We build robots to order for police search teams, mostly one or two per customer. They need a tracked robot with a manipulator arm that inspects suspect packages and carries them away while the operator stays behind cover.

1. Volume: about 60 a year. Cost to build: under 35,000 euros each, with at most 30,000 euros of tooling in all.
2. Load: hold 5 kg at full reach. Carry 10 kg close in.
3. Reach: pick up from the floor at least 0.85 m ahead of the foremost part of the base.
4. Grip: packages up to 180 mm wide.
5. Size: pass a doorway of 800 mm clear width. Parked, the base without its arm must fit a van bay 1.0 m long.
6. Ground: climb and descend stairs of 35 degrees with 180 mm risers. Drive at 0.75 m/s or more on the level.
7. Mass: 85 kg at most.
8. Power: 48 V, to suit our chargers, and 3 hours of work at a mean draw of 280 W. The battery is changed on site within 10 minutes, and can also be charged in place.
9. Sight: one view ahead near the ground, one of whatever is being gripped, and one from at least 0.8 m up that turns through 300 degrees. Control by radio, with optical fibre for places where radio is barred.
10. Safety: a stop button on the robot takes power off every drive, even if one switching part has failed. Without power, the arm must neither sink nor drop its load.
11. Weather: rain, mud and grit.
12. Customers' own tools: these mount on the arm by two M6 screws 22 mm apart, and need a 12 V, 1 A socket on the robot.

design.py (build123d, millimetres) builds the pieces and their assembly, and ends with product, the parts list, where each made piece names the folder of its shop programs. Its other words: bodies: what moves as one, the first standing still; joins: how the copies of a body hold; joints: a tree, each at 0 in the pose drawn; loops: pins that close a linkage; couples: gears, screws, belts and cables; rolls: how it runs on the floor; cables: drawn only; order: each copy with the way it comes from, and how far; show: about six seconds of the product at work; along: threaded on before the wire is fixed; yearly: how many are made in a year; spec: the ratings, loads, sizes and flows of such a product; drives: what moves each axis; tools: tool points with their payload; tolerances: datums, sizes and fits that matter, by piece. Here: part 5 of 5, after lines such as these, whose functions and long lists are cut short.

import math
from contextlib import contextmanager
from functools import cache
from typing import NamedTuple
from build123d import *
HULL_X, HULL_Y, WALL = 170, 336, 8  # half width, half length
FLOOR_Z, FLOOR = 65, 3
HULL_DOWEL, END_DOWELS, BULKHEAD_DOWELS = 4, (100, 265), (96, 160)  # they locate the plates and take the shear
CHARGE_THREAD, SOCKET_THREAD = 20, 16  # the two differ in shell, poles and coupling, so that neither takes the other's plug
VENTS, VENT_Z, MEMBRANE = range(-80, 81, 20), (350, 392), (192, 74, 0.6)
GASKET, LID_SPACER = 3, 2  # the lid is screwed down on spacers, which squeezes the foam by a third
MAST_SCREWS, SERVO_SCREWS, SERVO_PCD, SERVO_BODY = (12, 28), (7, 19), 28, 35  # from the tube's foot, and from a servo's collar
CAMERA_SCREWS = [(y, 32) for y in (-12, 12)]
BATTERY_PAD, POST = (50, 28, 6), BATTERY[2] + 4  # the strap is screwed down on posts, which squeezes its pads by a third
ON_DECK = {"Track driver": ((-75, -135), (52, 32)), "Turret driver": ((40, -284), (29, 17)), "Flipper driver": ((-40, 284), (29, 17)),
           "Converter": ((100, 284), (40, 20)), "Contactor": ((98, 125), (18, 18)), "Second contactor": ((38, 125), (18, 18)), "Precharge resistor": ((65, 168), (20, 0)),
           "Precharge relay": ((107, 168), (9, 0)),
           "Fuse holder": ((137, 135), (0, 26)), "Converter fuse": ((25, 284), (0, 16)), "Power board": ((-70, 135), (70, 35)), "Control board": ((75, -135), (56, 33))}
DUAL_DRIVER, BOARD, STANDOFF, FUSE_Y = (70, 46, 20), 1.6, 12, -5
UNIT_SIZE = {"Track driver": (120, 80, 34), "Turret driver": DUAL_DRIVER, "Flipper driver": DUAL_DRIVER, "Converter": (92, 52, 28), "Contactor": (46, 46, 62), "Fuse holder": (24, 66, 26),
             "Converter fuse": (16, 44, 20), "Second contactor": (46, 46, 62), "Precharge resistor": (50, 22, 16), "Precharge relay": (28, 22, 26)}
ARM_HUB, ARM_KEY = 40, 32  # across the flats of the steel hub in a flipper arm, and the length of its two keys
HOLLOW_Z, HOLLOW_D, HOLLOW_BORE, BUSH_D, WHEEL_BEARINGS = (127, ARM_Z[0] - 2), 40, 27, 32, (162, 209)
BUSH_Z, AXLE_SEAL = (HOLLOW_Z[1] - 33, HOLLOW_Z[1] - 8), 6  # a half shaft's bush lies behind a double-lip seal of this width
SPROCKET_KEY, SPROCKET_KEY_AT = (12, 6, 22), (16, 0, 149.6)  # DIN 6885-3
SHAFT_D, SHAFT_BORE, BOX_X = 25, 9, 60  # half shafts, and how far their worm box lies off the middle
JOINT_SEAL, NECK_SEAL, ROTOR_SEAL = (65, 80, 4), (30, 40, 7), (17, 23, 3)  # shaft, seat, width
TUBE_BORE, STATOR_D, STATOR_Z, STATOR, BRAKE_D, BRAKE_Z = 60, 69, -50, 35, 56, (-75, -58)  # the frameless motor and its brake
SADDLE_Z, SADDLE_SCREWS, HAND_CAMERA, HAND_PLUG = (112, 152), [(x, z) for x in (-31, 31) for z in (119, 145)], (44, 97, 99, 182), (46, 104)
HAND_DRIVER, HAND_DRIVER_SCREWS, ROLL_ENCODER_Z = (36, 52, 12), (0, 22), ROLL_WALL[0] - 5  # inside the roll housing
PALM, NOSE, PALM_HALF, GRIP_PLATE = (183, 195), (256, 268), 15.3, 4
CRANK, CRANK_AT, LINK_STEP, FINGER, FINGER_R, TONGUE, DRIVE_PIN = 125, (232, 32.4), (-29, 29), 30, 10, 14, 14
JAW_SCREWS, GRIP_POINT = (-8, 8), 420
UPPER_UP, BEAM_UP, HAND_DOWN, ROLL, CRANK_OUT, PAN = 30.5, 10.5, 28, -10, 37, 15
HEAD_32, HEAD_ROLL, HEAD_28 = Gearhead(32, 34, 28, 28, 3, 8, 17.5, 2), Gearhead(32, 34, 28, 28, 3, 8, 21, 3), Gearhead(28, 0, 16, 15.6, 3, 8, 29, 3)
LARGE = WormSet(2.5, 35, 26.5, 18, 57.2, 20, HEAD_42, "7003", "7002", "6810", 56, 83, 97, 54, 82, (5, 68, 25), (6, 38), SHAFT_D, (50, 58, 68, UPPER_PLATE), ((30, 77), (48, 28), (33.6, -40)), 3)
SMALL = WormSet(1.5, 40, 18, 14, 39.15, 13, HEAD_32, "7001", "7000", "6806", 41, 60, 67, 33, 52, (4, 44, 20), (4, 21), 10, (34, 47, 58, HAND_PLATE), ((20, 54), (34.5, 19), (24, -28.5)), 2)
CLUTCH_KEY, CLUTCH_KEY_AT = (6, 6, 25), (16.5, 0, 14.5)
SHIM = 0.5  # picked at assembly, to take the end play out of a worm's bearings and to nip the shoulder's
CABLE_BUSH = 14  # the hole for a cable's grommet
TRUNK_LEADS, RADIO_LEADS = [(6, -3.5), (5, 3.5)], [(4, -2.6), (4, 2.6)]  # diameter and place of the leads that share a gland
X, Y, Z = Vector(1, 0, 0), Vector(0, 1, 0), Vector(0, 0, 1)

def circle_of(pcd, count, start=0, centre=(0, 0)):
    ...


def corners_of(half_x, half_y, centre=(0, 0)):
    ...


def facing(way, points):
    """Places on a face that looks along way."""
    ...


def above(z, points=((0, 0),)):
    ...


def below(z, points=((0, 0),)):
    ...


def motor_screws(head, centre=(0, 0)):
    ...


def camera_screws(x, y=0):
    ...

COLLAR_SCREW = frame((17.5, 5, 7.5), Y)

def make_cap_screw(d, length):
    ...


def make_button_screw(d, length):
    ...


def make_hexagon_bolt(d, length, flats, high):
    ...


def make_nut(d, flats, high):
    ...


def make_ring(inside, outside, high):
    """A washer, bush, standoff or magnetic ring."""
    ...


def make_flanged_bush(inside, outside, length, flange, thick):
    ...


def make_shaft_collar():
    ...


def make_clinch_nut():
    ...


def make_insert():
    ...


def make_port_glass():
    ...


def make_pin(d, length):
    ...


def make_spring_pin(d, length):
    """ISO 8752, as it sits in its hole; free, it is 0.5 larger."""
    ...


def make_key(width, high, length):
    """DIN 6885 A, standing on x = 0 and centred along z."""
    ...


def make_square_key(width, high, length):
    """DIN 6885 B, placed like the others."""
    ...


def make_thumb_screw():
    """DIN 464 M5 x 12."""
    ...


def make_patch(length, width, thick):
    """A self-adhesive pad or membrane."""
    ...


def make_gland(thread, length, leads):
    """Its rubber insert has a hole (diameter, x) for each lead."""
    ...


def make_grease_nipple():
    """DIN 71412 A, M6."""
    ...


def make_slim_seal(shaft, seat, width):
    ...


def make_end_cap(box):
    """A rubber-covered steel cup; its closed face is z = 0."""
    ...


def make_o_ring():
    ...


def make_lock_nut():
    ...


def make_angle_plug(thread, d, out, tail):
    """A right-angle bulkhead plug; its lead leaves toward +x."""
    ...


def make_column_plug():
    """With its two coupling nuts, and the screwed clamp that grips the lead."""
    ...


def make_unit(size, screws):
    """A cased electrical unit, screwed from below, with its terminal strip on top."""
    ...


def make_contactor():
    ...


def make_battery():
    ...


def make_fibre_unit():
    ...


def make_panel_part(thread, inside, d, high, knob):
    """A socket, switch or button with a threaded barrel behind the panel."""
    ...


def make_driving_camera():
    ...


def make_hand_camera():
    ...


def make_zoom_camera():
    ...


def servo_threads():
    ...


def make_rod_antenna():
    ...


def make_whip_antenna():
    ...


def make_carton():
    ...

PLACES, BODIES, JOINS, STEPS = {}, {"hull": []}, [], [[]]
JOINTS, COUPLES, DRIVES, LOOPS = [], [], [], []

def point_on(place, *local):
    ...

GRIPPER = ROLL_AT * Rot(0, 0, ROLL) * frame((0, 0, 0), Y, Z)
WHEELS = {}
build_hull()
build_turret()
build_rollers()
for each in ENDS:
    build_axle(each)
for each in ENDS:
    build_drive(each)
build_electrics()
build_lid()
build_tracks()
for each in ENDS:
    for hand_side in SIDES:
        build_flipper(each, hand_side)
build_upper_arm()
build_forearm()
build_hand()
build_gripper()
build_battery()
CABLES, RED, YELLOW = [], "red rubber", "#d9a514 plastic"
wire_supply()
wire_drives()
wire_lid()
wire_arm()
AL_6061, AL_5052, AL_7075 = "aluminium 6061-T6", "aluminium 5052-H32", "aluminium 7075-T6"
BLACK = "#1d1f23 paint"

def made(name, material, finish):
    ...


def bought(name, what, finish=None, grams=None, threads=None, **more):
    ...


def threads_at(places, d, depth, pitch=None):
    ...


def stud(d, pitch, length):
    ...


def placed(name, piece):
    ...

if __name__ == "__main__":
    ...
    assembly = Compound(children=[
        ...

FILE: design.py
        *placed("Joint seal", make_slim_seal(*JOINT_SEAL)),  # Joint seal
        *placed("Neck seal", make_slim_seal(*NECK_SEAL)),  # Neck seal
        *placed("Large end cap", make_end_cap(LARGE)),  # Large end cap
        *placed("Small end cap", make_end_cap(SMALL)),  # Small end cap
        *placed("Rotor seal", make_slim_seal(*ROTOR_SEAL)),  # Rotor seal
        *placed("Seal sleeve", make_ring(HOLLOW_D, 45, 17)),  # Seal sleeve
        *placed("Hub sleeve", make_ring(60, JOINT_SEAL[0], 5)),  # Hub sleeve
        *placed("Motor gland", make_gland(16, 6, [(8, 0)])),  # Motor gland
        *placed("Trunk gland", make_gland(20, 8, TRUNK_LEADS)),  # Trunk gland
        *placed("Radio gland", make_gland(16, 8, RADIO_LEADS)),  # Radio gland
        *placed("Mast gland", make_gland(12, 8, [(5, 0)])),  # Mast gland
        *placed("Fibre gland", make_gland(12, 8, [(4, 0)])),  # Fibre gland
        *placed("Gland nut M12", make_nut(12, 17, 5)),  # Gland nut M12
        *placed("Gland nut M16", make_nut(16, 22, 5)),  # Gland nut M16
        *placed("Grease nipple", make_grease_nipple()),  # Grease nipple
        *placed("Vent membrane", make_patch(*MEMBRANE)),  # Vent membrane
        *placed("Battery pad", make_patch(*BATTERY_PAD)),  # Battery pad
        *placed("Thumb screw", make_thumb_screw()),  # Thumb screw
        *placed("Jack screw", make_hexagon_bolt(8, 80, 13, 5.3)),  # Jack screw
        *placed("Jack nut", make_nut(8, 13, 4)),  # Jack nut
        *placed("Lock nut", make_lock_nut()),  # Lock nut
        *placed("Shaft bush", make_ring(SHAFT_D + 0.04, BUSH_D, BUSH_Z[1] - BUSH_Z[0])),  # Shaft bush
        *placed("Axle seal", make_slim_seal(SHAFT_D - 0.04, BUSH_D, AXLE_SEAL)),  # Axle seal
        *placed("Nose bush", make_flanged_bush(8.02, 10, 11, 15, 1)),  # Nose bush
        *placed("Antenna lead bush", make_flanged_bush(6, 10, 5, 14, 1.5)),  # Antenna lead bush
        *placed("Lead bush", make_flanged_bush(8, CABLE_BUSH, 5, 18, 1.5)),  # Lead bush
        *placed("Sensor lead bush", make_flanged_bush(3, 6, 5, 9, 1.5)),  # Sensor lead bush
        *placed("Thrust washer", make_ring(SHAFT_D + 0.2, 42, 1.5)),  # Thrust washer
        *placed("Camera lead bush", make_flanged_bush(3, 6, 6, 9, 1)),  # Camera lead bush
        *placed("Carrier bush", make_ring(8.04, 10, TONGUE)),  # Carrier bush
        *placed("Pivot bush", make_ring(8.04, 10, GRIP_PLATE)),  # Pivot bush
        *placed("Shaft collar", make_shaft_collar()),  # Shaft collar
        *placed("Large shim", make_ring(25, 34.95, SHIM)),  # Large shim
        *placed("Small shim", make_ring(20, 27.95, SHIM)),  # Small shim
        *placed("Shoulder shim", make_ring(83, 89.9, SHIM)),  # Shoulder shim
        *placed("Thrust bush", make_ring(12, HEAD_28.pilot, 12)),  # Thrust bush
        *placed("Rotor shim", make_ring(5.3, 20, 1.5)),  # Rotor shim
        *placed("Sprocket key", make_square_key(*SPROCKET_KEY)),  # Sprocket key
        *placed("Long key", make_key(8, 7, 63)),  # Long key
        *placed("Arm key", make_key(8, 7, ARM_KEY)),  # Arm key
        *placed("Clutch key", make_key(*CLUTCH_KEY)),  # Clutch key
        *placed("Rotor key", make_key(4, 4, 12)),  # Rotor key
        *placed("Finger pin", make_pin(8, 30)),  # Finger pin
        *placed("Pivot pin", make_pin(8, 40)),  # Pivot pin
        *placed("Drive pin", make_pin(6, 30)),  # Drive pin
        *placed("Hull dowel", make_pin(HULL_DOWEL, 2 * WALL)),  # Hull dowel
        *placed("Large wheel dowel", make_spring_pin(5, 20)),  # Large wheel dowel
        *placed("Small wheel dowel", make_spring_pin(4, 20)),  # Small wheel dowel
        *placed("Washer M6", make_ring(6.4, 12, 1.6)),  # Washer M6
        *placed("Washer M8", make_ring(8.4, 16, 1.6)),  # Washer M8
        *placed("Washer M10", make_ring(10.5, 20, 2)),  # Washer M10
        *placed("Shaft washer", make_ring(13, 32, 3)),  # Shaft washer
        *placed("Shaft bolt", make_hexagon_bolt(12, 25, 18, 7.5)),  # Shaft bolt
        *placed("Roller washer", make_ring(5.3, 15, 1.2)),  # Roller washer
        *placed("Tip washer", make_ring(6.4, 20, 1.5)),  # Tip washer
        *placed("Lid spacer", make_ring(4.3, 8, LID_SPACER)),  # Lid spacer
        *placed("Plug nut", make_nut(12, 15, 2.8)),  # Plug nut
        *placed("Nut M4", make_nut(4, 7, 3.2)),  # Nut M4
        *placed("Antenna nut", make_nut(10, 16, 5)),  # Antenna nut
        *placed("Clinch nut", make_clinch_nut()),  # Clinch nut
        *placed("Standoff", make_ring(3, 4.2, STANDOFF)),  # Standoff
        *placed("Insert", make_insert()),  # Insert
        *placed("Port seal", make_o_ring()),  # Port seal
        *placed("Port glass", make_port_glass()),  # Port glass
        *placed("Column plug", make_column_plug()),  # Column plug
        *placed("Angle plug", make_angle_plug(12, 15, 15, 30)),  # Angle plug
        *placed("Battery", make_battery()),  # Battery
        *placed("Track driver", make_unit(UNIT_SIZE["Track driver"], ON_DECK["Track driver"][1])),  # Track driver
        *placed("Dual driver", make_unit(DUAL_DRIVER, ON_DECK["Turret driver"][1])),  # Dual driver
        *placed("Hand driver", make_unit(HAND_DRIVER, HAND_DRIVER_SCREWS)),  # Hand driver
        *placed("Precharge resistor", make_unit(UNIT_SIZE["Precharge resistor"], ON_DECK["Precharge resistor"][1])),  # Precharge resistor
        *placed("Precharge relay", make_unit(UNIT_SIZE["Precharge relay"], ON_DECK["Precharge relay"][1])),  # Precharge relay
        *placed("Converter", make_unit(UNIT_SIZE["Converter"], ON_DECK["Converter"][1])),  # Converter
        *placed("Fuse holder", make_unit(UNIT_SIZE["Fuse holder"], ON_DECK["Fuse holder"][1])),  # Fuse holder
        *placed("Converter fuse", make_unit(UNIT_SIZE["Converter fuse"], ON_DECK["Converter fuse"][1])),  # Converter fuse
        *placed("Radio", make_unit((28, 76, 96), (0, 30))),  # Radio
        *placed("Contactor", make_contactor()),  # Contactor
        *placed("Fibre link", make_fibre_unit()),  # Fibre link
        *placed("Panel socket", make_panel_part(SOCKET_THREAD, 18, 24, 10, 21)),  # Panel socket
        *placed("Charging socket", make_panel_part(CHARGE_THREAD, 18, 29, 14, 26)),  # Charging socket
        *placed("Drain valve", make_panel_part(12, FLOOR, 18, 4, 16)),  # Drain valve
        *placed("Breather", make_panel_part(16, 10, 20, 8, 18)),  # Breather
        *placed("Main switch", make_panel_part(22, 34, 34, 24, 30)),  # Main switch
        *placed("Stop button", make_panel_part(22, 34, 30, 30, 40)),  # Stop button
        *placed("Stop button nut", make_nut(22, 27, 4)),  # Stop button nut
        *placed("Driving camera", make_driving_camera()),  # Driving camera
        *placed("Hand camera", make_hand_camera()),  # Hand camera
        *placed("Zoom camera", make_zoom_camera()),  # Zoom camera
        *placed("Rod antenna", make_rod_antenna()),  # Rod antenna
        *placed("Whip antenna", make_whip_antenna()),  # Whip antenna
        *placed("Carton", make_carton()),  # Carton
        *placed("Button screw M3x6", make_button_screw(3, 6)),  # Button screw M3x6
        *placed("Button screw M3x8", make_button_screw(3, 8)),  # Button screw M3x8
        *placed("Button screw M3x10", make_button_screw(3, 10)),  # Button screw M3x10
        *placed("Button screw M3x14", make_button_screw(3, 14)),  # Button screw M3x14
        *placed("Button screw M4x6", make_button_screw(4, 6)),  # Button screw M4x6
        *placed("Button screw M4x8", make_button_screw(4, 8)),  # Button screw M4x8
        *placed("Button screw M4x10", make_button_screw(4, 10)),  # Button screw M4x10
        *placed("Button screw M4x12", make_button_screw(4, 12)),  # Button screw M4x12
        *placed("Button screw M4x14", make_button_screw(4, 14)),  # Button screw M4x14
        *placed("Button screw M4x16", make_button_screw(4, 16)),  # Button screw M4x16
        *placed("Button screw M4x20", make_button_screw(4, 20)),  # Button screw M4x20
        *placed("Button screw M5x10", make_button_screw(5, 10)),  # Button screw M5x10
        *placed("Button screw M5x16", make_button_screw(5, 16)),  # Button screw M5x16
        *placed("Button screw M6x12", make_button_screw(6, 12)),  # Button screw M6x12
        *placed("Button screw M6x16", make_button_screw(6, 16)),  # Button screw M6x16
        *placed("Cap screw M3x10", make_cap_screw(3, 10)),  # Cap screw M3x10
        *placed("Cap screw M3x12", make_cap_screw(3, 12)),  # Cap screw M3x12
        *placed("Cap screw M3x16", make_cap_screw(3, 16)),  # Cap screw M3x16
        *placed("Cap screw M3x20", make_cap_screw(3, 20)),  # Cap screw M3x20
        *placed("Cap screw M4x10", make_cap_screw(4, 10)),  # Cap screw M4x10
        *placed("Cap screw M4x12", make_cap_screw(4, 12)),  # Cap screw M4x12
        *placed("Cap screw M4x14", make_cap_screw(4, 14)),  # Cap screw M4x14
        *placed("Cap screw M4x16", make_cap_screw(4, 16)),  # Cap screw M4x16
        *placed("Cap screw M4x20", make_cap_screw(4, 20)),  # Cap screw M4x20
        *placed("Cap screw M4x25", make_cap_screw(4, 25)),  # Cap screw M4x25
        *placed("Cap screw M5x12", make_cap_screw(5, 12)),  # Cap screw M5x12
        *placed("Cap screw M5x14", make_cap_screw(5, 14)),  # Cap screw M5x14
        *placed("Cap screw M5x16", make_cap_screw(5, 16)),  # Cap screw M5x16
        *placed("Cap screw M5x18", make_cap_screw(5, 18)),  # Cap screw M5x18
        *placed("Cap screw M5x25", make_cap_screw(5, 25)),  # Cap screw M5x25
        *placed("Cap screw M5x30", make_cap_screw(5, 30)),  # Cap screw M5x30
        *placed("Cap screw M5x50", make_cap_screw(5, 50)),  # Cap screw M5x50
        *placed("Cap screw M6x16", make_cap_screw(6, 16)),  # Cap screw M6x16
        *placed("Cap screw M6x20", make_cap_screw(6, 20)),  # Cap screw M6x20
        *placed("Cap screw M6x22", make_cap_screw(6, 22)),  # Cap screw M6x22
        *placed("Cap screw M6x25", make_cap_screw(6, 25)),  # Cap screw M6x25
        *placed("Cap screw M6x30", make_cap_screw(6, 30)),  # Cap screw M6x30
        *placed("Cap screw M6x45", make_cap_screw(6, 45)),  # Cap screw M6x45
        *placed("Cap screw M8x20", make_cap_screw(8, 20)),  # Cap screw M8x20
        *placed("Cap screw M8x22", make_cap_screw(8, 22)),  # Cap screw M8x22
        *placed("Cap screw M8x35", make_cap_screw(8, 35)),  # Cap screw M8x35
        *placed("Cap screw M8x40", make_cap_screw(8, 40)),  # Cap screw M8x40
        *placed("Cap screw M10x25", make_cap_screw(10, 25)),  # Cap screw M10x25
    ])

product = {
    "name": "Tracked bomb-disposal robot",
    "yearly": 60,
    "pieces": {
        **made("Hull floor", AL_6061, BLACK),
        **made("Hull side", AL_6061, BLACK),
        **made("Hull front", AL_6061, BLACK),
        **made("Hull rear", AL_6061, BLACK),
        **made("Deck", AL_6061, BLACK),
        **made("Port bezel", AL_6061, BLACK),
        **made("Mast foot", AL_6061, BLACK),
        **made("Mast", AL_6061, BLACK),
        **made("Bearing carrier", AL_6061, BLACK),
        **made("Main wheel", AL_6061, BLACK),
        **made("Guide disc", "acetal (POM)", "black plastic"),
        **made("Flipper pulley", AL_6061, BLACK),
        **made("Flipper arm", AL_6061, BLACK),
        **made("Flipper cover", AL_6061, BLACK),
        **made("Tip disc", AL_6061, BLACK),
        **made("Large worm case", AL_6061, BLACK),
        **made("Flipper worm case", AL_6061, BLACK),
        **made("Small worm case", AL_6061, BLACK),
        **made("Large worm lid", AL_6061, BLACK),
        **made("Small worm lid", AL_6061, BLACK),
        **made("Shelf", AL_6061, BLACK),
        **made("Pedestal", AL_6061, BLACK),
        **made("Clamp ring", AL_6061, BLACK),
        **made("Column", AL_6061, BLACK),
        **made("Shoulder head", AL_6061, BLACK),
        **made("Shoulder drum", AL_6061, BLACK),
        **made("Motor tube", AL_6061, BLACK),
        **made("Tube cap", AL_6061, BLACK),
        **made("Upper arm drive plate", AL_6061, BLACK),
        **made("Upper arm cable plate", AL_6061, BLACK),
        **made("Forearm rail plate", AL_6061, BLACK),
        **made("Forearm cable plate", AL_6061, BLACK),
        **made("Accessory rail", AL_6061, BLACK),
        **made("Hand plate", AL_6061, BLACK),
        **made("Roll housing", AL_6061, BLACK),
        **made("Roll front cover", AL_6061, BLACK),
        **made("Camera saddle", AL_6061, BLACK),
        **made("Bulkhead", AL_6061, "aluminium"),
        **made("Drive mount", AL_6061, "aluminium"),
        **made("Idler spacer", AL_6061, "aluminium"),
        **made("Upper arm bar", AL_6061, "aluminium"),
        **made("Forearm bar", AL_6061, "aluminium"),
        **made("Tension block", AL_6061, "aluminium"),
        **made("Housing shell", AL_5052, BLACK),
        **made("Housing side", AL_5052, BLACK),
        **made("Vent hood", AL_5052, BLACK),
        **made("Hood end", AL_5052, BLACK),
        **made("Lid", AL_5052, BLACK),
        **made("Camera bracket", AL_5052, BLACK),
        **made("Upper arm belly", AL_5052, BLACK),
        **made("Upper arm back", AL_5052, BLACK),
        **made("Forearm back", AL_5052, BLACK),
        **made("Forearm belly", AL_5052, BLACK),
        **made("Roll rear cover", AL_5052, BLACK),
        **made("Battery tray", AL_5052, "aluminium"),
        **made("Battery strap", AL_5052, "aluminium"),
        **made("Elbow hub", AL_7075, BLACK),
        **made("Wrist hub", AL_7075, BLACK),
        **made("Gripper plate", AL_7075, BLACK),
        **made("Palm block", AL_7075, BLACK),
        **made("Nose block", AL_7075, BLACK),
        **made("Finger crank", AL_7075, BLACK),
        **made("Finger link", AL_7075, BLACK),
        **made("Jaw carrier", AL_7075, BLACK),
        **made("Jaw", AL_7075, BLACK),
        **made("Roller axle", AL_7075, BLACK),
        **made("Tip axle", AL_7075, BLACK),
        **made("Large output shaft", AL_7075, "aluminium"),
        **made("Small output shaft", AL_7075, "aluminium"),
        **made("Turret hub", AL_7075, "aluminium"),
        **made("Hollow shaft", AL_7075, "aluminium"),
        **made("Roll shaft", AL_7075, "aluminium"),
        **made("Clutch shaft", "alloy steel 42CrMo4", "blackened steel"),
        **made("Clutch cone", "alloy steel 42CrMo4", "blackened steel"),
        **made("Long half shaft", "alloy steel 42CrMo4", "chrome"),
        **made("Short half shaft", "alloy steel 42CrMo4", "chrome"),
        **made("Rotor shaft", "alloy steel 42CrMo4", "blackened steel"),
        **made("Roll pinion", "alloy steel 42CrMo4", "blackened steel"),
        **made("Large sprocket", "steel C45", "blackened steel"),
        **made("Small sprocket", "steel C45", "blackened steel"),
        **made("Large worm", "case-hardening steel 16MnCr5", "steel"),
        **made("Small worm", "case-hardening steel 16MnCr5", "steel"),
        **made("Turret worm", "case-hardening steel 16MnCr5", "steel"),
        **made("Gripper worm", "case-hardening steel 16MnCr5", "steel"),
        **made("Main track", "rubber NR", "black rubber"),
        **made("Flipper belt", "rubber NR", "black rubber"),
        **made("Jaw pad", "rubber NR", "black rubber"),
        **made("Lid gasket", "foam", "black rubber"),
        **made("Roller", "acetal (POM)", "black plastic"),
        **made("Tip wheel", "acetal (POM)", "black plastic"),
        **made("Hub cap", "acetal (POM)", "black plastic"),
        **made("Antenna box", "PA12", "#18191b plastic"),
        **made("Camera yoke", "PA12", "#18191b plastic"),
        **made("Chin cover", "PA12", "#18191b plastic"),
        **made("Shoulder guard", "PA12", "#18191b plastic"),
        **made("Power board", "FR4", "green plastic"),
        **made("Control board", "FR4", "green plastic"),
        **made("Bearing spacer", AL_6061, "aluminium"),
        **made("Tube flange", AL_7075, "aluminium"),
        **made("Reducer spacer", AL_6061, "aluminium"),
        **made("Shoulder hub", AL_7075, "aluminium"),
        **made("Roller slide", AL_7075, BLACK),
        **made("Jack block", AL_6061, BLACK),
        **made("Arm hub", "steel C45", "zinc steel"),
        **made("Battery post", AL_6061, "aluminium"),
        **made("Battery cover", AL_5052, BLACK),
        **made("Cover gasket", "foam", "black rubber"),  # like the lid's: closed-cell EPDM, ASTM D1056 2A1, 14 to 35 kPa at a quarter's squeeze
        **made("Housing sill", AL_5052, BLACK),
        **bought("Track gearmotor", "brushless geared motor 48 V 400 W, 20:1, with spring brake and Hall sensors", "dark grey paint", 2700),
        **bought("Track gearmotor shaft", "brushless geared motor 48 V 400 W, 20:1, with spring brake and Hall sensors", "steel", 44),
        **bought("Flipper gearmotor", "brushless geared motor 48 V 180 W, 28:1, with spring brake and Hall sensors", "dark grey paint", 1150),
        **bought("Flipper gearmotor shaft", "brushless geared motor 48 V 180 W, 28:1, with spring brake and Hall sensors", "steel", 20),
        **bought("Turret gearmotor", "brushless geared motor 48 V 60 W, 24:1, with spring brake and Hall sensors", "dark grey paint", 800),
        **bought("Turret gearmotor shaft", "brushless geared motor 48 V 60 W, 24:1, with spring brake and Hall sensors", "steel", 20),
        **bought("Elbow gearmotor", "brushless geared motor 48 V 100 W, 28:1, with spring brake and Hall sensors", "dark grey paint", 880),
        **bought("Elbow gearmotor shaft", "brushless geared motor 48 V 100 W, 28:1, with spring brake and Hall sensors", "steel", 20),
        **bought("Wrist gearmotor", "brushless geared motor 48 V 70 W, 20:1, with spring brake and Hall sensors", "dark grey paint", 460),
        **bought("Wrist gearmotor shaft", "brushless geared motor 48 V 70 W, 20:1, with spring brake and Hall sensors", "steel", 13),
        **bought("Roll gearmotor", "brushless geared motor 48 V 20 W, 190:1, with spring brake and encoder", "dark grey paint", 300),
        **bought("Roll gearmotor shaft", "brushless geared motor 48 V 20 W, 190:1, with spring brake and encoder", "steel", 13),
        **bought("Gripper gearmotor", "brushless geared motor 48 V 20 W, 100:1, with spring brake 0.05 N m and multi-turn absolute encoder", "dark grey paint", 260, threads_at(above(0, motor_screws(HEAD_28)), 3, 6)),
        **bought("Gripper gearmotor shaft", "brushless geared motor 48 V 20 W, 100:1, with spring brake 0.05 N m and multi-turn absolute encoder", "steel", 13),
        **bought("Large worm wheel", "throated worm wheel, aluminium bronze, module 2.5, 35 teeth, for a single-start worm of 26.5", "bronze", 500),
        **bought("Flipper worm wheel", "throated worm wheel, aluminium bronze, module 2.5, 35 teeth, taper bored, for a single-start worm of 26.5", "bronze", 478),
        **bought("Disc spring", "disc spring DIN 2093 B 80, 80 x 41 x 3, free height 5.3", "blackened steel", 87),
        **bought("Small worm wheel", "throated worm wheel, aluminium bronze, module 1.5, 40 teeth, for a single-start worm of 18", "bronze", 205),
        **bought("Gripper wheel", "throated worm wheel, aluminium bronze, module 1.5, 31 teeth, for a single-start worm of 18", "bronze", 175),
        **bought("Track cords", "endless polyester cord ply, dipped for rubber, 1770 x 68 x 1.2, breaking load 20 kN", "black rubber", 175, material="fabric"),
        **bought("Belt cords", "endless polyester cord ply, dipped for rubber, 1200 x 37 x 1.2, breaking load 11 kN", "black rubber", 65, material="fabric"),
        **bought("Bearing 6001 inner ring", "BEARING 6001"),
        **bought("Bearing 6001 outer ring", "BEARING 6001"),
        **bought("Bearing 6903 inner ring", "BEARING 6903"),
        **bought("Bearing 6903 outer ring", "BEARING 6903"),
        **bought("Bearing 6008 inner ring", "ball bearing 6008-2RS, 40 x 68 x 15", "steel", 66),
        **bought("Bearing 6008 outer ring", "ball bearing 6008-2RS, 40 x 68 x 15", "steel", 124),
        **bought("Bearing 6806 inner ring", "ball bearing 6806-2RS, 30 x 42 x 7", "steel", 9),
        **bought("Bearing 6806 outer ring", "ball bearing 6806-2RS, 30 x 42 x 7", "steel", 17),
        **bought("Bearing 6809 inner ring", "thin-section ball bearing 6809-2RS, 45 x 58 x 7", "steel", 14),
        **bought("Bearing 6809 outer ring", "thin-section ball bearing 6809-2RS, 45 x 58 x 7", "steel", 26),
        **bought("Bearing 6810 inner ring", "thin-section ball bearing 6810-2RS, 50 x 65 x 7", "steel", 18),
        **bought("Bearing 6810 outer ring", "thin-section ball bearing 6810-2RS, 50 x 65 x 7", "steel", 34),
        **bought("Bearing 6803 inner ring", "BEARING 6803"),
        **bought("Bearing 6803 outer ring", "BEARING 6803"),
        **bought("Bearing 7000 inner ring", "angular contact ball bearing 7000, 10 x 26 x 8", "steel", 7),
        **bought("Bearing 7000 outer ring", "angular contact ball bearing 7000, 10 x 26 x 8", "steel", 12),
        **bought("Bearing 7002 inner ring", "angular contact ball bearing 7002, 15 x 32 x 9", "steel", 11),
        **bought("Bearing 7002 outer ring", "angular contact ball bearing 7002, 15 x 32 x 9", "steel", 19),
        **bought("Bearing 7001 inner ring", "angular contact ball bearing 7001, 12 x 28 x 8", "steel", 8),
        **bought("Bearing 7001 outer ring", "angular contact ball bearing 7001, 12 x 28 x 8", "steel", 14),
        **bought("Bearing 7003 inner ring", "angular contact ball bearing 7003, 17 x 35 x 10", "steel", 14),
        **bought("Bearing 7003 outer ring", "angular contact ball bearing 7003, 17 x 35 x 10", "steel", 26),
        **bought("Bearing RB6013 inner ring", "sealed crossed roller bearing RB6013UU, 60 x 90 x 13", "steel", 105),
        **bought("Bearing RB6013 outer ring", "sealed crossed roller bearing RB6013UU, 60 x 90 x 13", "steel", 195),
        **bought("Reducer case", "strain wave reducer size 32, 160:1, component set, rated 178 N m", "steel", 460),
        **bought("Flexspline", "strain wave reducer size 32, 160:1, component set, rated 178 N m", "steel", 130),
        **bought("Wave generator", "strain wave reducer size 32, 160:1, component set, rated 178 N m", "steel", 300),
        **bought("Shoulder stator", "frameless brushless motor 69 x 35 with rotor hub, 48 V 270 W, 1.58 N m", "copper", 365),
        **bought("Shoulder rotor", "frameless brushless motor 69 x 35 with rotor hub, 48 V 270 W, 1.58 N m", "steel", 170),
        **bought("Shoulder encoder", "absolute magnetic ring encoder 60 x 5, 5 V", "green plastic", 14),
        **bought("Shoulder encoder disc", "absolute magnetic ring encoder 60 x 5, 5 V", "steel", 16),
        **bought("Shoulder brake", "spring-applied brake 48 V 8 W, 2 N m", "blackened steel", 210, threads_at(below(BRAKE_Z[0], circle_of(46, 3)), 3, 11)),
        **bought("Shoulder brake hub", "spring-applied brake 48 V 8 W, 2 N m", "steel", 50),
        **bought("Head servo", "servo actuator 12 V 10 W, 2 N m, with worm gear, driver, encoder and slip ring", BLACK, 210, threads_at(servo_threads(), 4, 8)),
        **bought("Head servo output", "servo actuator 12 V 10 W, 2 N m, with worm gear, driver, encoder and slip ring", "aluminium", 35, threads_at(above(20, circle_of(SERVO_PCD, 4)), 4, 5.9)),
        **bought("Large encoder ring", "magnetic code ring 82 x 85 x 6", "black plastic", 12),
        **bought("Small encoder ring", "magnetic code ring 52 x 55 x 6", "black plastic", 8),
        **bought("Encoder head", "absolute magnetic encoder head, flanged, sealed, 13 long, 5 V", "black plastic", 8),
        **bought("Flipper encoder head", "absolute magnetic encoder head, flanged, sealed, 28 long, 5 V", "black plastic", 10),
        **bought("Long encoder head", "absolute magnetic encoder head, flanged, sealed, 51 long, 5 V", "black plastic", 14),
        **bought("Short encoder head", "absolute magnetic encoder head, flanged, sealed, 8.5 long, 5 V", "black plastic", 7),
        **bought("Shoulder code ring", "magnetic code ring 94 x 110 x 1", "black plastic", 14),
        **bought("Roll encoder", "absolute magnetic ring encoder 56 x 5, 5 V", "green plastic", 10),
        **bought("Roll encoder disc", "absolute magnetic ring encoder 56 x 5, 5 V", "steel", 14),
        **bought("Chain", "roller chain ISO 606 06B-1, 50 links", "steel", 195),
        **bought("Lip seal", "radial shaft seal 45 x 68 x 7", "black rubber", 22, material="rubber NBR"),
        **bought("Joint seal", "radial shaft seal 65 x 80 x 4", "black rubber", 10, material="rubber NBR"),
        **bought("Neck seal", "radial shaft seal 30 x 40 x 7", "black rubber", 6, material="rubber NBR"),
        **bought("Large end cap", "rubber-covered gearbox end cap 26 x 4", "black rubber", 4, material="rubber NBR"),
        **bought("Small end cap", "rubber-covered gearbox end cap 20 x 4", "black rubber", 2.5, material="rubber NBR"),
        **bought("Rotor seal", "radial shaft seal 17 x 23 x 3", "black rubber", 1.3, material="rubber NBR"),
        **bought("Axle seal", "radial shaft seal 25 x 32 x 6, with dust lip", "black rubber", 4, material="rubber NBR"),
        **bought("Seal sleeve", "hardened and ground inner ring IR 40 x 45 x 17", "steel", 44),
        **bought("Hub sleeve", "hardened and ground sleeve 60 x 65 x 5", "steel", 19),
        **bought("Motor gland", "cable gland M16 x 1.5, IP68, for a lead of 8", "black plastic", 7, stud(16, 1.5, 6)),
        **bought("Trunk gland", "cable gland M20 x 1.5, IP68, with sealing ring, for leads of 6 and 5", "black plastic", 11, stud(20, 1.5, 8)),
        **bought("Radio gland", "cable gland M16 x 1.5, IP68, with sealing ring, for two leads of 4", "black plastic", 7, stud(16, 1.5, 8)),
        **bought("Mast gland", "cable gland M12 x 1.5, IP68, with sealing ring, for a lead of 5", "black plastic", 4, stud(12, 1.5, 8)),
        **bought("Fibre gland", "cable gland M12 x 1.5, IP68, with sealing ring, for a lead of 4", "black plastic", 4, stud(12, 1.5, 8)),
        **bought("Gland nut M12", "gland lock nut M12 x 1.5", "black plastic", 1, threads_at(above(5), 12, 5, 1.5)),
        **bought("Gland nut M16", "gland lock nut M16 x 1.5", "black plastic", 1.5, threads_at(above(5), 16, 5, 1.5)),
        **bought("Grease nipple", "grease nipple DIN 71412 A M6", "zinc steel", 3, stud(6, 1, 5.5)),
        **bought("Vent membrane", "self-adhesive ePTFE vent membrane 192 x 74, IP67", "dark grey plastic", 6),
        **bought("Battery pad", "self-adhesive foam pad 50 x 28 x 6", "black rubber", 2, material="foam"),
        **bought("Thumb screw", "knurled thumb screw DIN 464 M5 x 12", "stainless steel", 16, stud(5, 0.8, 12)),
        **bought("Jack screw", "ISO4017 M8x80"),
        **bought("Jack nut", "ISO4035 M8"),
        **bought("Lock nut", "lock nut KM8, M40 x 1.5", "steel", 85, threads_at(above(9), 40, 9, 1.5)),
        **bought("Shaft bush", "sintered bronze bush 25 x 32 x 25", "bronze", 52, material="sintered bronze"),
        **bought("Nose bush", "bronze flanged bush 8 x 10 x 12", "bronze", 4, material="phosphor bronze"),
        **bought("Antenna lead bush", "rubber cable grommet 6 x 10", "black rubber", 0.5, material="rubber EPDM"),
        **bought("Lead bush", "rubber cable grommet 8 x 14", "black rubber", 1, material="rubber EPDM"),
        **bought("Sensor lead bush", "rubber cable grommet 3 x 6", "black rubber", 0.2, material="rubber EPDM"),
        **bought("Thrust washer", "bronze thrust washer 25 x 42 x 1.5", "bronze", 11, material="phosphor bronze"),
        **bought("Camera lead bush", "rubber cable grommet 3 x 6 x 6", "black rubber", 0.2, material="rubber EPDM"),
        **bought("Carrier bush", "bronze bush 8 x 10 x 14", "bronze", 3, material="phosphor bronze"),
        **bought("Pivot bush", "bronze bush 8 x 10 x 4", "bronze", 1, material="phosphor bronze"),
        **bought("Shaft collar", "slit shaft collar 25 x 45 x 15", "aluminium", 40, threads_at([COLLAR_SCREW * Pos(0, 0, -5.75)], 5, 12)),
        **bought("Large shim", "shim ring DIN 988 25 x 35 x 0.5", "steel", 1.8),
        **bought("Small shim", "shim ring DIN 988 20 x 28 x 0.5", "steel", 1.2),
        **bought("Shoulder shim", "shim ring 83 x 90 x 0.5", "steel", 3.7),
        **bought("Thrust bush", "bronze bush 12 x 16 x 12", "bronze", 9, material="phosphor bronze"),
        **bought("Rotor shim", "large washer 5.3 x 20 x 1.5", "steel", 3.4),
        **bought("Sprocket key", "parallel key DIN 6885-3 B 12 x 6 x 22", "steel", 12.4),
        **bought("Long key", "parallel key DIN 6885 A 8 x 7 x 63", "steel", 26.5),
        **bought("Arm key", "parallel key DIN 6885 A 8 x 7 x 32", "steel", 13.3),
        **bought("Clutch key", "parallel key DIN 6885 A 6 x 6 x 25", "steel", 6.7),
        **bought("Rotor key", "parallel key DIN 6885 A 4 x 4 x 12", "steel", 1.4),
        **bought("Finger pin", "ISO2338 8x30"),
        **bought("Pivot pin", "ISO2338 8x40"),
        **bought("Drive pin", "ISO2338 6x30"),
        **bought("Hull dowel", "ISO2338 4x16"),
        **bought("Large wheel dowel", "slotted spring pin ISO 8752, 5 x 20", "blackened steel", 1.9),
        **bought("Small wheel dowel", "slotted spring pin ISO 8752, 4 x 20", "blackened steel", 1.2),
        **bought("Washer M6", "ISO7089 M6"),
        **bought("Washer M8", "ISO7089 M8"),
        **bought("Washer M10", "ISO7089 M10"),
        **bought("Shaft washer", "large washer 13 x 32 x 3", "steel", 15.8),
        **bought("Shaft bolt", "ISO4017 M12x25"),
        **bought("Roller washer", "large washer 5.3 x 15 x 1.2", "stainless steel", 1.5),
        **bought("Tip washer", "large washer 6.4 x 20 x 1.5", "stainless steel", 3),
        **bought("Lid spacer", "spacer ring 4.3 x 8 x 2", "stainless steel", 0.6),
        **bought("Plug nut", "panel nut M12 x 1", "stainless steel", 2, threads_at(above(2.8), 12, 2.8, 1)),
        **bought("Nut M4", "ISO4032 M4"),
        **bought("Antenna nut", "ISO4035 M10x1"),
        **bought("Clinch nut", "CLINCH M4"),
        **bought("Standoff", "STANDOFF M3x12"),
        **bought("Insert", "INSERT M4x8"),
        **bought("Port seal", "ORING 28x1.5"),
        **bought("Port glass", "toughened glass window 33.8 x 3", "clear", 7, material="glass"),
        **bought("Column plug", "right-angle bulkhead connector M16, hybrid: 2 power contacts 60 V 16 A, 6 signal contacts", "stainless steel", 110, stud(16, 1.5, 6)),
        **bought("Angle plug", "right-angle bulkhead connector M12, hybrid: 2 power contacts 60 V 12 A, 6 signal contacts", "stainless steel", 30, stud(12, 1, 6)),
        **bought("Battery", "lithium-ion battery pack 48 V 20 Ah, with protection circuit, thermistor, carrying handle, locking plug and fused charging port", "#2b4f8c plastic", 6500),
        **bought("Track driver", "dual brushless servo driver 48 V, 2 x 25 A, with brake outputs, CAN", "aluminium", 380, threads_at(below(0, corners_of(*ON_DECK["Track driver"][1])), 3, 8)),
        **bought("Dual driver", "dual brushless servo driver 48 V, 2 x 10 A, with brake outputs and encoder inputs, CAN", "aluminium", 80, threads_at(below(0, corners_of(*ON_DECK["Turret driver"][1])), 3, 8)),
        **bought("Hand driver", "dual brushless servo driver 48 V, 2 x 2 A, with brake outputs and encoder inputs, CAN", "aluminium", 35, threads_at(below(0, corners_of(*HAND_DRIVER_SCREWS)), 3, 8)),
        **bought("Precharge resistor", "aluminium-clad precharge resistor 33 ohm", "aluminium", 32, threads_at(below(0, corners_of(*ON_DECK["Precharge resistor"][1])), 3, 8)),
        **bought("Precharge relay", "DC relay 60 V 5 A, normally open, coil 12 V 1 W", "black plastic", 30, threads_at(below(0, corners_of(*ON_DECK["Precharge relay"][1])), 3, 8)),
        **bought("Converter", "DC-DC converter 48 V to 12 V, 100 W", "aluminium", 190, threads_at(below(0, corners_of(*ON_DECK["Converter"][1])), 3, 8)),
        **bought("Fuse holder", "fuse holder with fuse 58 V 40 A", "black plastic", 45, threads_at(below(0, corners_of(*ON_DECK["Fuse holder"][1])), 3, 8)),
        **bought("Converter fuse", "fuse holder with fuse 58 V 5 A", "black plastic", 18, threads_at(below(0, corners_of(*ON_DECK["Converter fuse"][1])), 3, 8)),
        **bought("Radio", "radio transceiver 12 V 6 W, for commands or video", "aluminium", 180, threads_at(below(0, corners_of(*(0, 30))), 3, 8)),
        **bought("Contactor", "DC contactor 60 V 50 A, coil 12 V 3 W", "black plastic", 170, threads_at(below(0, corners_of(*ON_DECK["Contactor"][1])), 3, 8)),
        **bought("Fibre link", "fibre-optic link converter 12 V 3 W", BLACK, 90, threads_at(below(0, corners_of(20, 0)), 3, 8)),
        **bought("Panel socket", "capped panel socket M16, 4 poles, screw coupling, 30 V 5 A", "black plastic", 25, stud(SOCKET_THREAD, 1, 18)),
        **bought("Charging socket", "capped panel socket M20, 3 touch-proof poles, keyed bayonet coupling, 60 V 10 A", "black plastic", 35, stud(CHARGE_THREAD, 1, 18)),
        **bought("Drain valve", "screw-in one-way drain M12 x 1", "black plastic", 3, stud(12, 1, FLOOR)),
        **bought("Breather", "screw-in pressure vent M16 x 1", "black plastic", 5, stud(16, 1, 10)),
        **bought("Main switch", "battery isolator switch 60 V 50 A", "black plastic", 70, stud(22, 1, 34)),
        **bought("Stop button", "emergency stop button 24 V 6 A, latching, 2 NC contacts", "#c0281e plastic", 55, stud(22, 1, 34)),
        **bought("Stop button nut", "panel nut M22 x 1", "black plastic", 3, threads_at(above(4), 22, 4, 1)),
        **bought("Driving camera", "wide-angle camera M24, 12 V 1.5 W", "dark grey plastic", 35, stud(24, 1, 8)),
        **bought("Hand camera", "tube camera with ring light 12 V 4 W", BLACK, 190, threads_at(camera_screws(HAND_CAMERA[0] / 2), 4, 7)),
        **bought("Zoom camera", "zoom camera 20x, 12 V 5 W", BLACK, 330, threads_at(facing(Y, [(x, 28, z) for z, x in CAMERA_SCREWS]), 4, 8)),
        **bought("Rod antenna", "rod antenna 50 ohm", "black plastic", 70, stud(10, 1, 14)),
        **bought("Whip antenna", "whip antenna 50 ohm, with swivel foot", "stainless steel", 60, stud(10, 1, 14)),
        **bought("Carton", "cardboard carton 330 x 300 x 114", "#b8926c paint", 190, material="card", prop=True),

        **{name: {"bought": f"ISO4762 {name.split()[-1]}", "finish": "zinc steel"} for name in PLACES if name.startswith("Cap screw")},  # class 12.9, zinc flake
        **{name: {"bought": f"ISO7380 {name.split()[-1]}", "finish": "stainless steel"} for name in PLACES if name.startswith("Button screw")},  # A2-70
    },
    # The hull's dowel holes are reamed through both plates in a dry build before coating, and the plates stay a set
    "tolerances": {"together": [["Hull side", plate] for plate in ("Bulkhead", "Hull front", "Hull rear")]},
    "bodies": BODIES,
    "joins": JOINS,
    "joints": JOINTS,
    "loops": LOOPS,
    "couples": COUPLES,
    "drives": DRIVES,
    "rolls": {"along": [0, -1, 0], "wheels": [[f"{name} wheel", WHEELS[name]] for name in ("front left", "rear right")]},
    # 5 kg at full reach, with the front flippers pressed to the floor; the control board's tilt sensor watches the chassis
    "tools": [{"on": "Palm block-1", "at": point_on(GRIPPER, GRIP_POINT, 0, 0), "payload_kg": 5}],
    # 48 V, 40 A: battery > fuse holder > main switch > first contactor > second contactor, bridged by the precharge relay in series with its resistor > power board, whose fuses feed
    #   25 A track driver: both track motors with their brakes and Hall sensors
    #   10 A front dual driver: turret and front flipper motors, with their brakes and encoders
    #   10 A rear dual driver: rear flipper motor, with its brake and encoder
    #   10 A arm trunk, through the turret and the loops at shoulder, elbow and wrist: the upper arm's driver has the shoulder's motor, brake and
    #        two encoders; the forearm's has elbow and wrist with their brakes and encoders; the hand's has roll and grip with their brakes and encoders
    #        The trunk has eight cores throughout: 48 V and its return, 12 V and its return, a CAN pair and a video pair
    # 12 V, 8 A: main switch > 5 A fuse > converter > control board, where each lead has a fuse within the 3 A of its contacts:
    #   1.5 A arm trunk (three drivers' logic and encoders, hand camera); 1 A each for the deck's drivers, both radios, fibre link, driving camera,
    #   zoom camera and the stop button's first contact; 3 A its second contact, and behind that 2 A pan and tilt and 1.1 A the accessory socket
    #   The board's reservoir capacitor blows a shorted branch's fuse in under a millisecond, and the processor has a reserve of its own behind a diode
    # Start: the relay closes alone, then the first contactor alone; if the power board's read-back rises at either, a contact is welded and the start is refused.
    #   Then both close, on 1.7 A; the second contactor follows after 0.3 s, once the read-back shows 90% of the battery's voltage, and the relay opens
    #   The servo relay, 12 V 5 A, is soldered to the control board and closes with the first contactor; if the board reads 12 V behind it before that, it is welded and the start is refused
    # Stop: one contact of the button cuts the coils of first contactor and servo relay, whose contact lies in series with the pan and tilt servos;
    #   the other cuts the coils of second contactor and precharge relay, the pan and tilt
    #   servos and the accessory socket. Either channel alone takes the 48 V off all drivers and the 12 V off both servos, and the brakes close
    # Signals: CAN from the control board to all drivers and servos, serial to command radio and fibre link, video through its switch and two 75 ohm drivers
    # The inner socket of the rear plate goes to the battery's own fused charging port
    "cables": CABLES,
    "order": STEPS[0],
    "show": [
        {"move": {"roll": 400, "shoulder": 25, "elbow": -20, "front flippers": 45, "rear flippers": 45, "pan": -35}, "seconds": 1.5},
        {"move": {"turret": 40, "hand roll": -ROLL, "wrist": 20, "front flippers": -23.4, "rear flippers": 0, "pan": 25}, "seconds": 1.5},
        {"move": {"shoulder": -15, "elbow": -39.3, "wrist": 73.3, "tilt": -30}, "seconds": 2},
        {"move": {"grip": 40}, "seconds": 1},
    ],
    "spec": {"grams": 85000,
             "volts": 48, "watts": 280, "run_hours": 3,  # mean draw on a job
             "loads": [{"on": "Palm block-1", "newtons": 49, "way": [0, 0, -1], "at": point_on(GRIPPER, GRIP_POINT, 0, 0)}]},
}
